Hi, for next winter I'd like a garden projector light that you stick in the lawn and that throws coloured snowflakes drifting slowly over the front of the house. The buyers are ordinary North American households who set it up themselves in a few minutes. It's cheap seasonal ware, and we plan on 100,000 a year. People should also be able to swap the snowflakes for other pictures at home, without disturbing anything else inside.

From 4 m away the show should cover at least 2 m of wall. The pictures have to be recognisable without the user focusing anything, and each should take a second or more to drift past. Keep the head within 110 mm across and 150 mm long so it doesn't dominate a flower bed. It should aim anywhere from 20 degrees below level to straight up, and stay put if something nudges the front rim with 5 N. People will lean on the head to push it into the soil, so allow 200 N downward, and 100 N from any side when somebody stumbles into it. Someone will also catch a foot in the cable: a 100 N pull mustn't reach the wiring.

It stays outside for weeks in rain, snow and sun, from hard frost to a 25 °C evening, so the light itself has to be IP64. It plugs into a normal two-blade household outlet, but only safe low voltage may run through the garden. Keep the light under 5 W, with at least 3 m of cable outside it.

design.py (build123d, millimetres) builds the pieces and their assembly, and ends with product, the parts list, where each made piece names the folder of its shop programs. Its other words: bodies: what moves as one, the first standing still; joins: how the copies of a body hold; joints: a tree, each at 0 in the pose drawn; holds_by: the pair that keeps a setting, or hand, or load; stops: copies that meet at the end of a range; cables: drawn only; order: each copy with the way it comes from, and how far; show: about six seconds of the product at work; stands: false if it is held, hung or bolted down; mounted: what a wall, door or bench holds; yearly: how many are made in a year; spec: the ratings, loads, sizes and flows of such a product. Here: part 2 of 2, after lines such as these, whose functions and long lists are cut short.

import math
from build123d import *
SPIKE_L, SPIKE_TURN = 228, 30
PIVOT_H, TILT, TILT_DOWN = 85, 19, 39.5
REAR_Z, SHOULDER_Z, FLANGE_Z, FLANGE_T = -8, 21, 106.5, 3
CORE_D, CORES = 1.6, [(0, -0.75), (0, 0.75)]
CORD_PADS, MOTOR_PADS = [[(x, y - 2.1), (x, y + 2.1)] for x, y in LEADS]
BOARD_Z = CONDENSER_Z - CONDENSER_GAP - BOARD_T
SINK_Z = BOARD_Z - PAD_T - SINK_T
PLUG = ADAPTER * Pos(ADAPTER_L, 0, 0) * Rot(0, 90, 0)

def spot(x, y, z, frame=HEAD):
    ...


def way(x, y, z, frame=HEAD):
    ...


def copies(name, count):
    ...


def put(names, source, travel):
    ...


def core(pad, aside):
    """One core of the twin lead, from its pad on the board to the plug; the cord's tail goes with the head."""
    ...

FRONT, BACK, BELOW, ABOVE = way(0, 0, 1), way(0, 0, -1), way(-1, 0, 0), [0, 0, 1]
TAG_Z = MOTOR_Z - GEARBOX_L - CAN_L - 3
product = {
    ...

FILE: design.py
    "joints": [
        # the pan has no stop: it is set by hand and clamped, and the cord hangs free outside
        {"name": "pan", "type": "hinge", "on": "spike", "moves": "yoke", "at": [0, 0, SPIKE_L], "axis": ABOVE, "holds_by": ["Yoke-1", "Spike-1"]},
        {"name": "tilt", "type": "hinge", "on": "yoke", "moves": "head", "at": spot(0, 0, 0), "axis": [0, 1, 0],
         "range": [-TILT_DOWN - TILT, 180 + TILT_DOWN - TILT], "holds_by": ["Yoke-1", "Pivot washer-1"]},
        {"name": "wheel", "type": "hinge", "on": "head", "moves": "wheel", "at": spot(0, 0, SINK_Z), "axis": FRONT},
    ],
    "stops": [{"joint": "tilt", "at": at, "between": ["Barrel-1", "Yoke-1"]} for at in (-TILT_DOWN - TILT, 180 + TILT_DOWN - TILT)],
    "cables": [
        *[{"d": CORE_D, "finish": "black plastic", "through": core(pad, y)} for pad, (x, y) in zip(CORD_PADS, CORES)],
        *[{"d": 1.1, "finish": colour, "through": [["head", spot(-8, math.copysign(4, y), TAG_Z), BACK], ["head", spot(-15, y, SHOULDER_Z), BELOW],
                                                   ["head", spot(x, y, SHOULDER_Z + 5), FRONT], ["head", spot(x, y, BOARD_Z), FRONT]]}
          for (x, y), colour in zip(MOTOR_PADS, ("red plastic", "black plastic"))],
    ],
    "order": [
        {"group": "lamp", "steps": [{"put": ["Motor-1", "Motor shaft-1"]}, put(copies("Motor spacer", 2), FRONT, 10), put("Heat sink-1", FRONT, 85),
                                    *[put(name, FRONT, 45) for name in ("Thermal pad-1", "LED board-1", copies("Motor screw", 2))]]},
        {"group": "slide", "steps": [{"put": ["Slide carrier-1"]}, put("Film-1", FRONT, 10), put("Slide cover-1", FRONT, 10)]},
        {"group": "wheel", "steps": [{"put": ["Wheel disc-1"]}, put("Wheel insert-1", BELOW, 25), put("Lens wheel-1", FRONT, 10)]},
        {"group": "hatch", "steps": [{"put": ["Hatch cover-1"]}, put("Hatch gasket-1", way(1, 0, 0), 10)]},
        {"group": "head", "steps": [
            {"put": ["Barrel-1"]}, put("Insert-2", [0, -1, 0], 30), put("Insert-3", [0, 1, 0], 30), put(copies("Hatch insert", 4), BELOW, 20),
            # the lead's bare end goes in with its seal, and is soldered to the board in front of the barrel
            put("Cord seal-1", BACK, 20), put("Cord clamp-1", BACK, 15), put(copies("Cord screw", 2), BACK, 15),
            put("@lamp", FRONT, 95), *[put(name, FRONT, 55) for name in ("Condenser-1", "Light mask-1", "Slide guide-1")],
            put(copies("Stack screw", 4), FRONT, 65), put("@slide", BELOW, 70),
            # with the lamp lit, the wheel is slid along the shaft until the pictures are sharp, and locked through the hatch
            put("@wheel", FRONT, 30), put("Wheel screw-1", BELOW, 45),
            put("Window gasket-1", FRONT, 15), put("Window-1", FRONT, 15), put("Bezel-1", FRONT, 15), put(copies("Bezel screw", 4), FRONT, 15),
            put("@hatch", BELOW, 20), put(copies("Hatch screw", 4), BELOW, 20)]},
        {"put": ["Spike-1"]}, put("Insert-1", ABOVE, 15), put("Yoke-1", ABOVE, 15),
        *[put(name, ABOVE, 20) for name in ("Spike washer-1", "Lock washer-1", "Clamp screw-1")],
        put("@head", ABOVE, 60),
        *[put(name, [0, side, 0], 25) for n, side in ((1, -1), (2, 1)) for name in (f"Pivot washer-{n}", f"Lock washer-{n + 1}", f"Clamp screw-{n + 1}")],
        put(["Adapter-1", *copies("Adapter blade", 2)], ABOVE, 40), put("Cord plug-1", way(0, 0, 1, PLUG), 20),
    ],
    "show": [{"move": {"tilt": 25, "pan": 35}, "seconds": 1.2}, {"light": True, "seconds": 0.5}, {"move": {"wheel": 360}, "seconds": 3.5, "steady": True},
             {"move": {"tilt": 0, "pan": 0}, "seconds": 1}],
    "stands": False,
    "mounted": ["Spike-1"],  # it is pushed into soil up to its flange
    "spec": {"volts": 6, "watts": 5, "ip": 64, "grams": 650,
             "loads": [{"on": "Barrel-1", "newtons": newtons, "way": push, "at": spot(0, 0, 0)}  # a hand pushes it into the soil, or leans on it
                       for newtons, push in ((200, [0, 0, -1]), (100, [1, 0, 0]), (100, [0, 1, 0]))]},
}
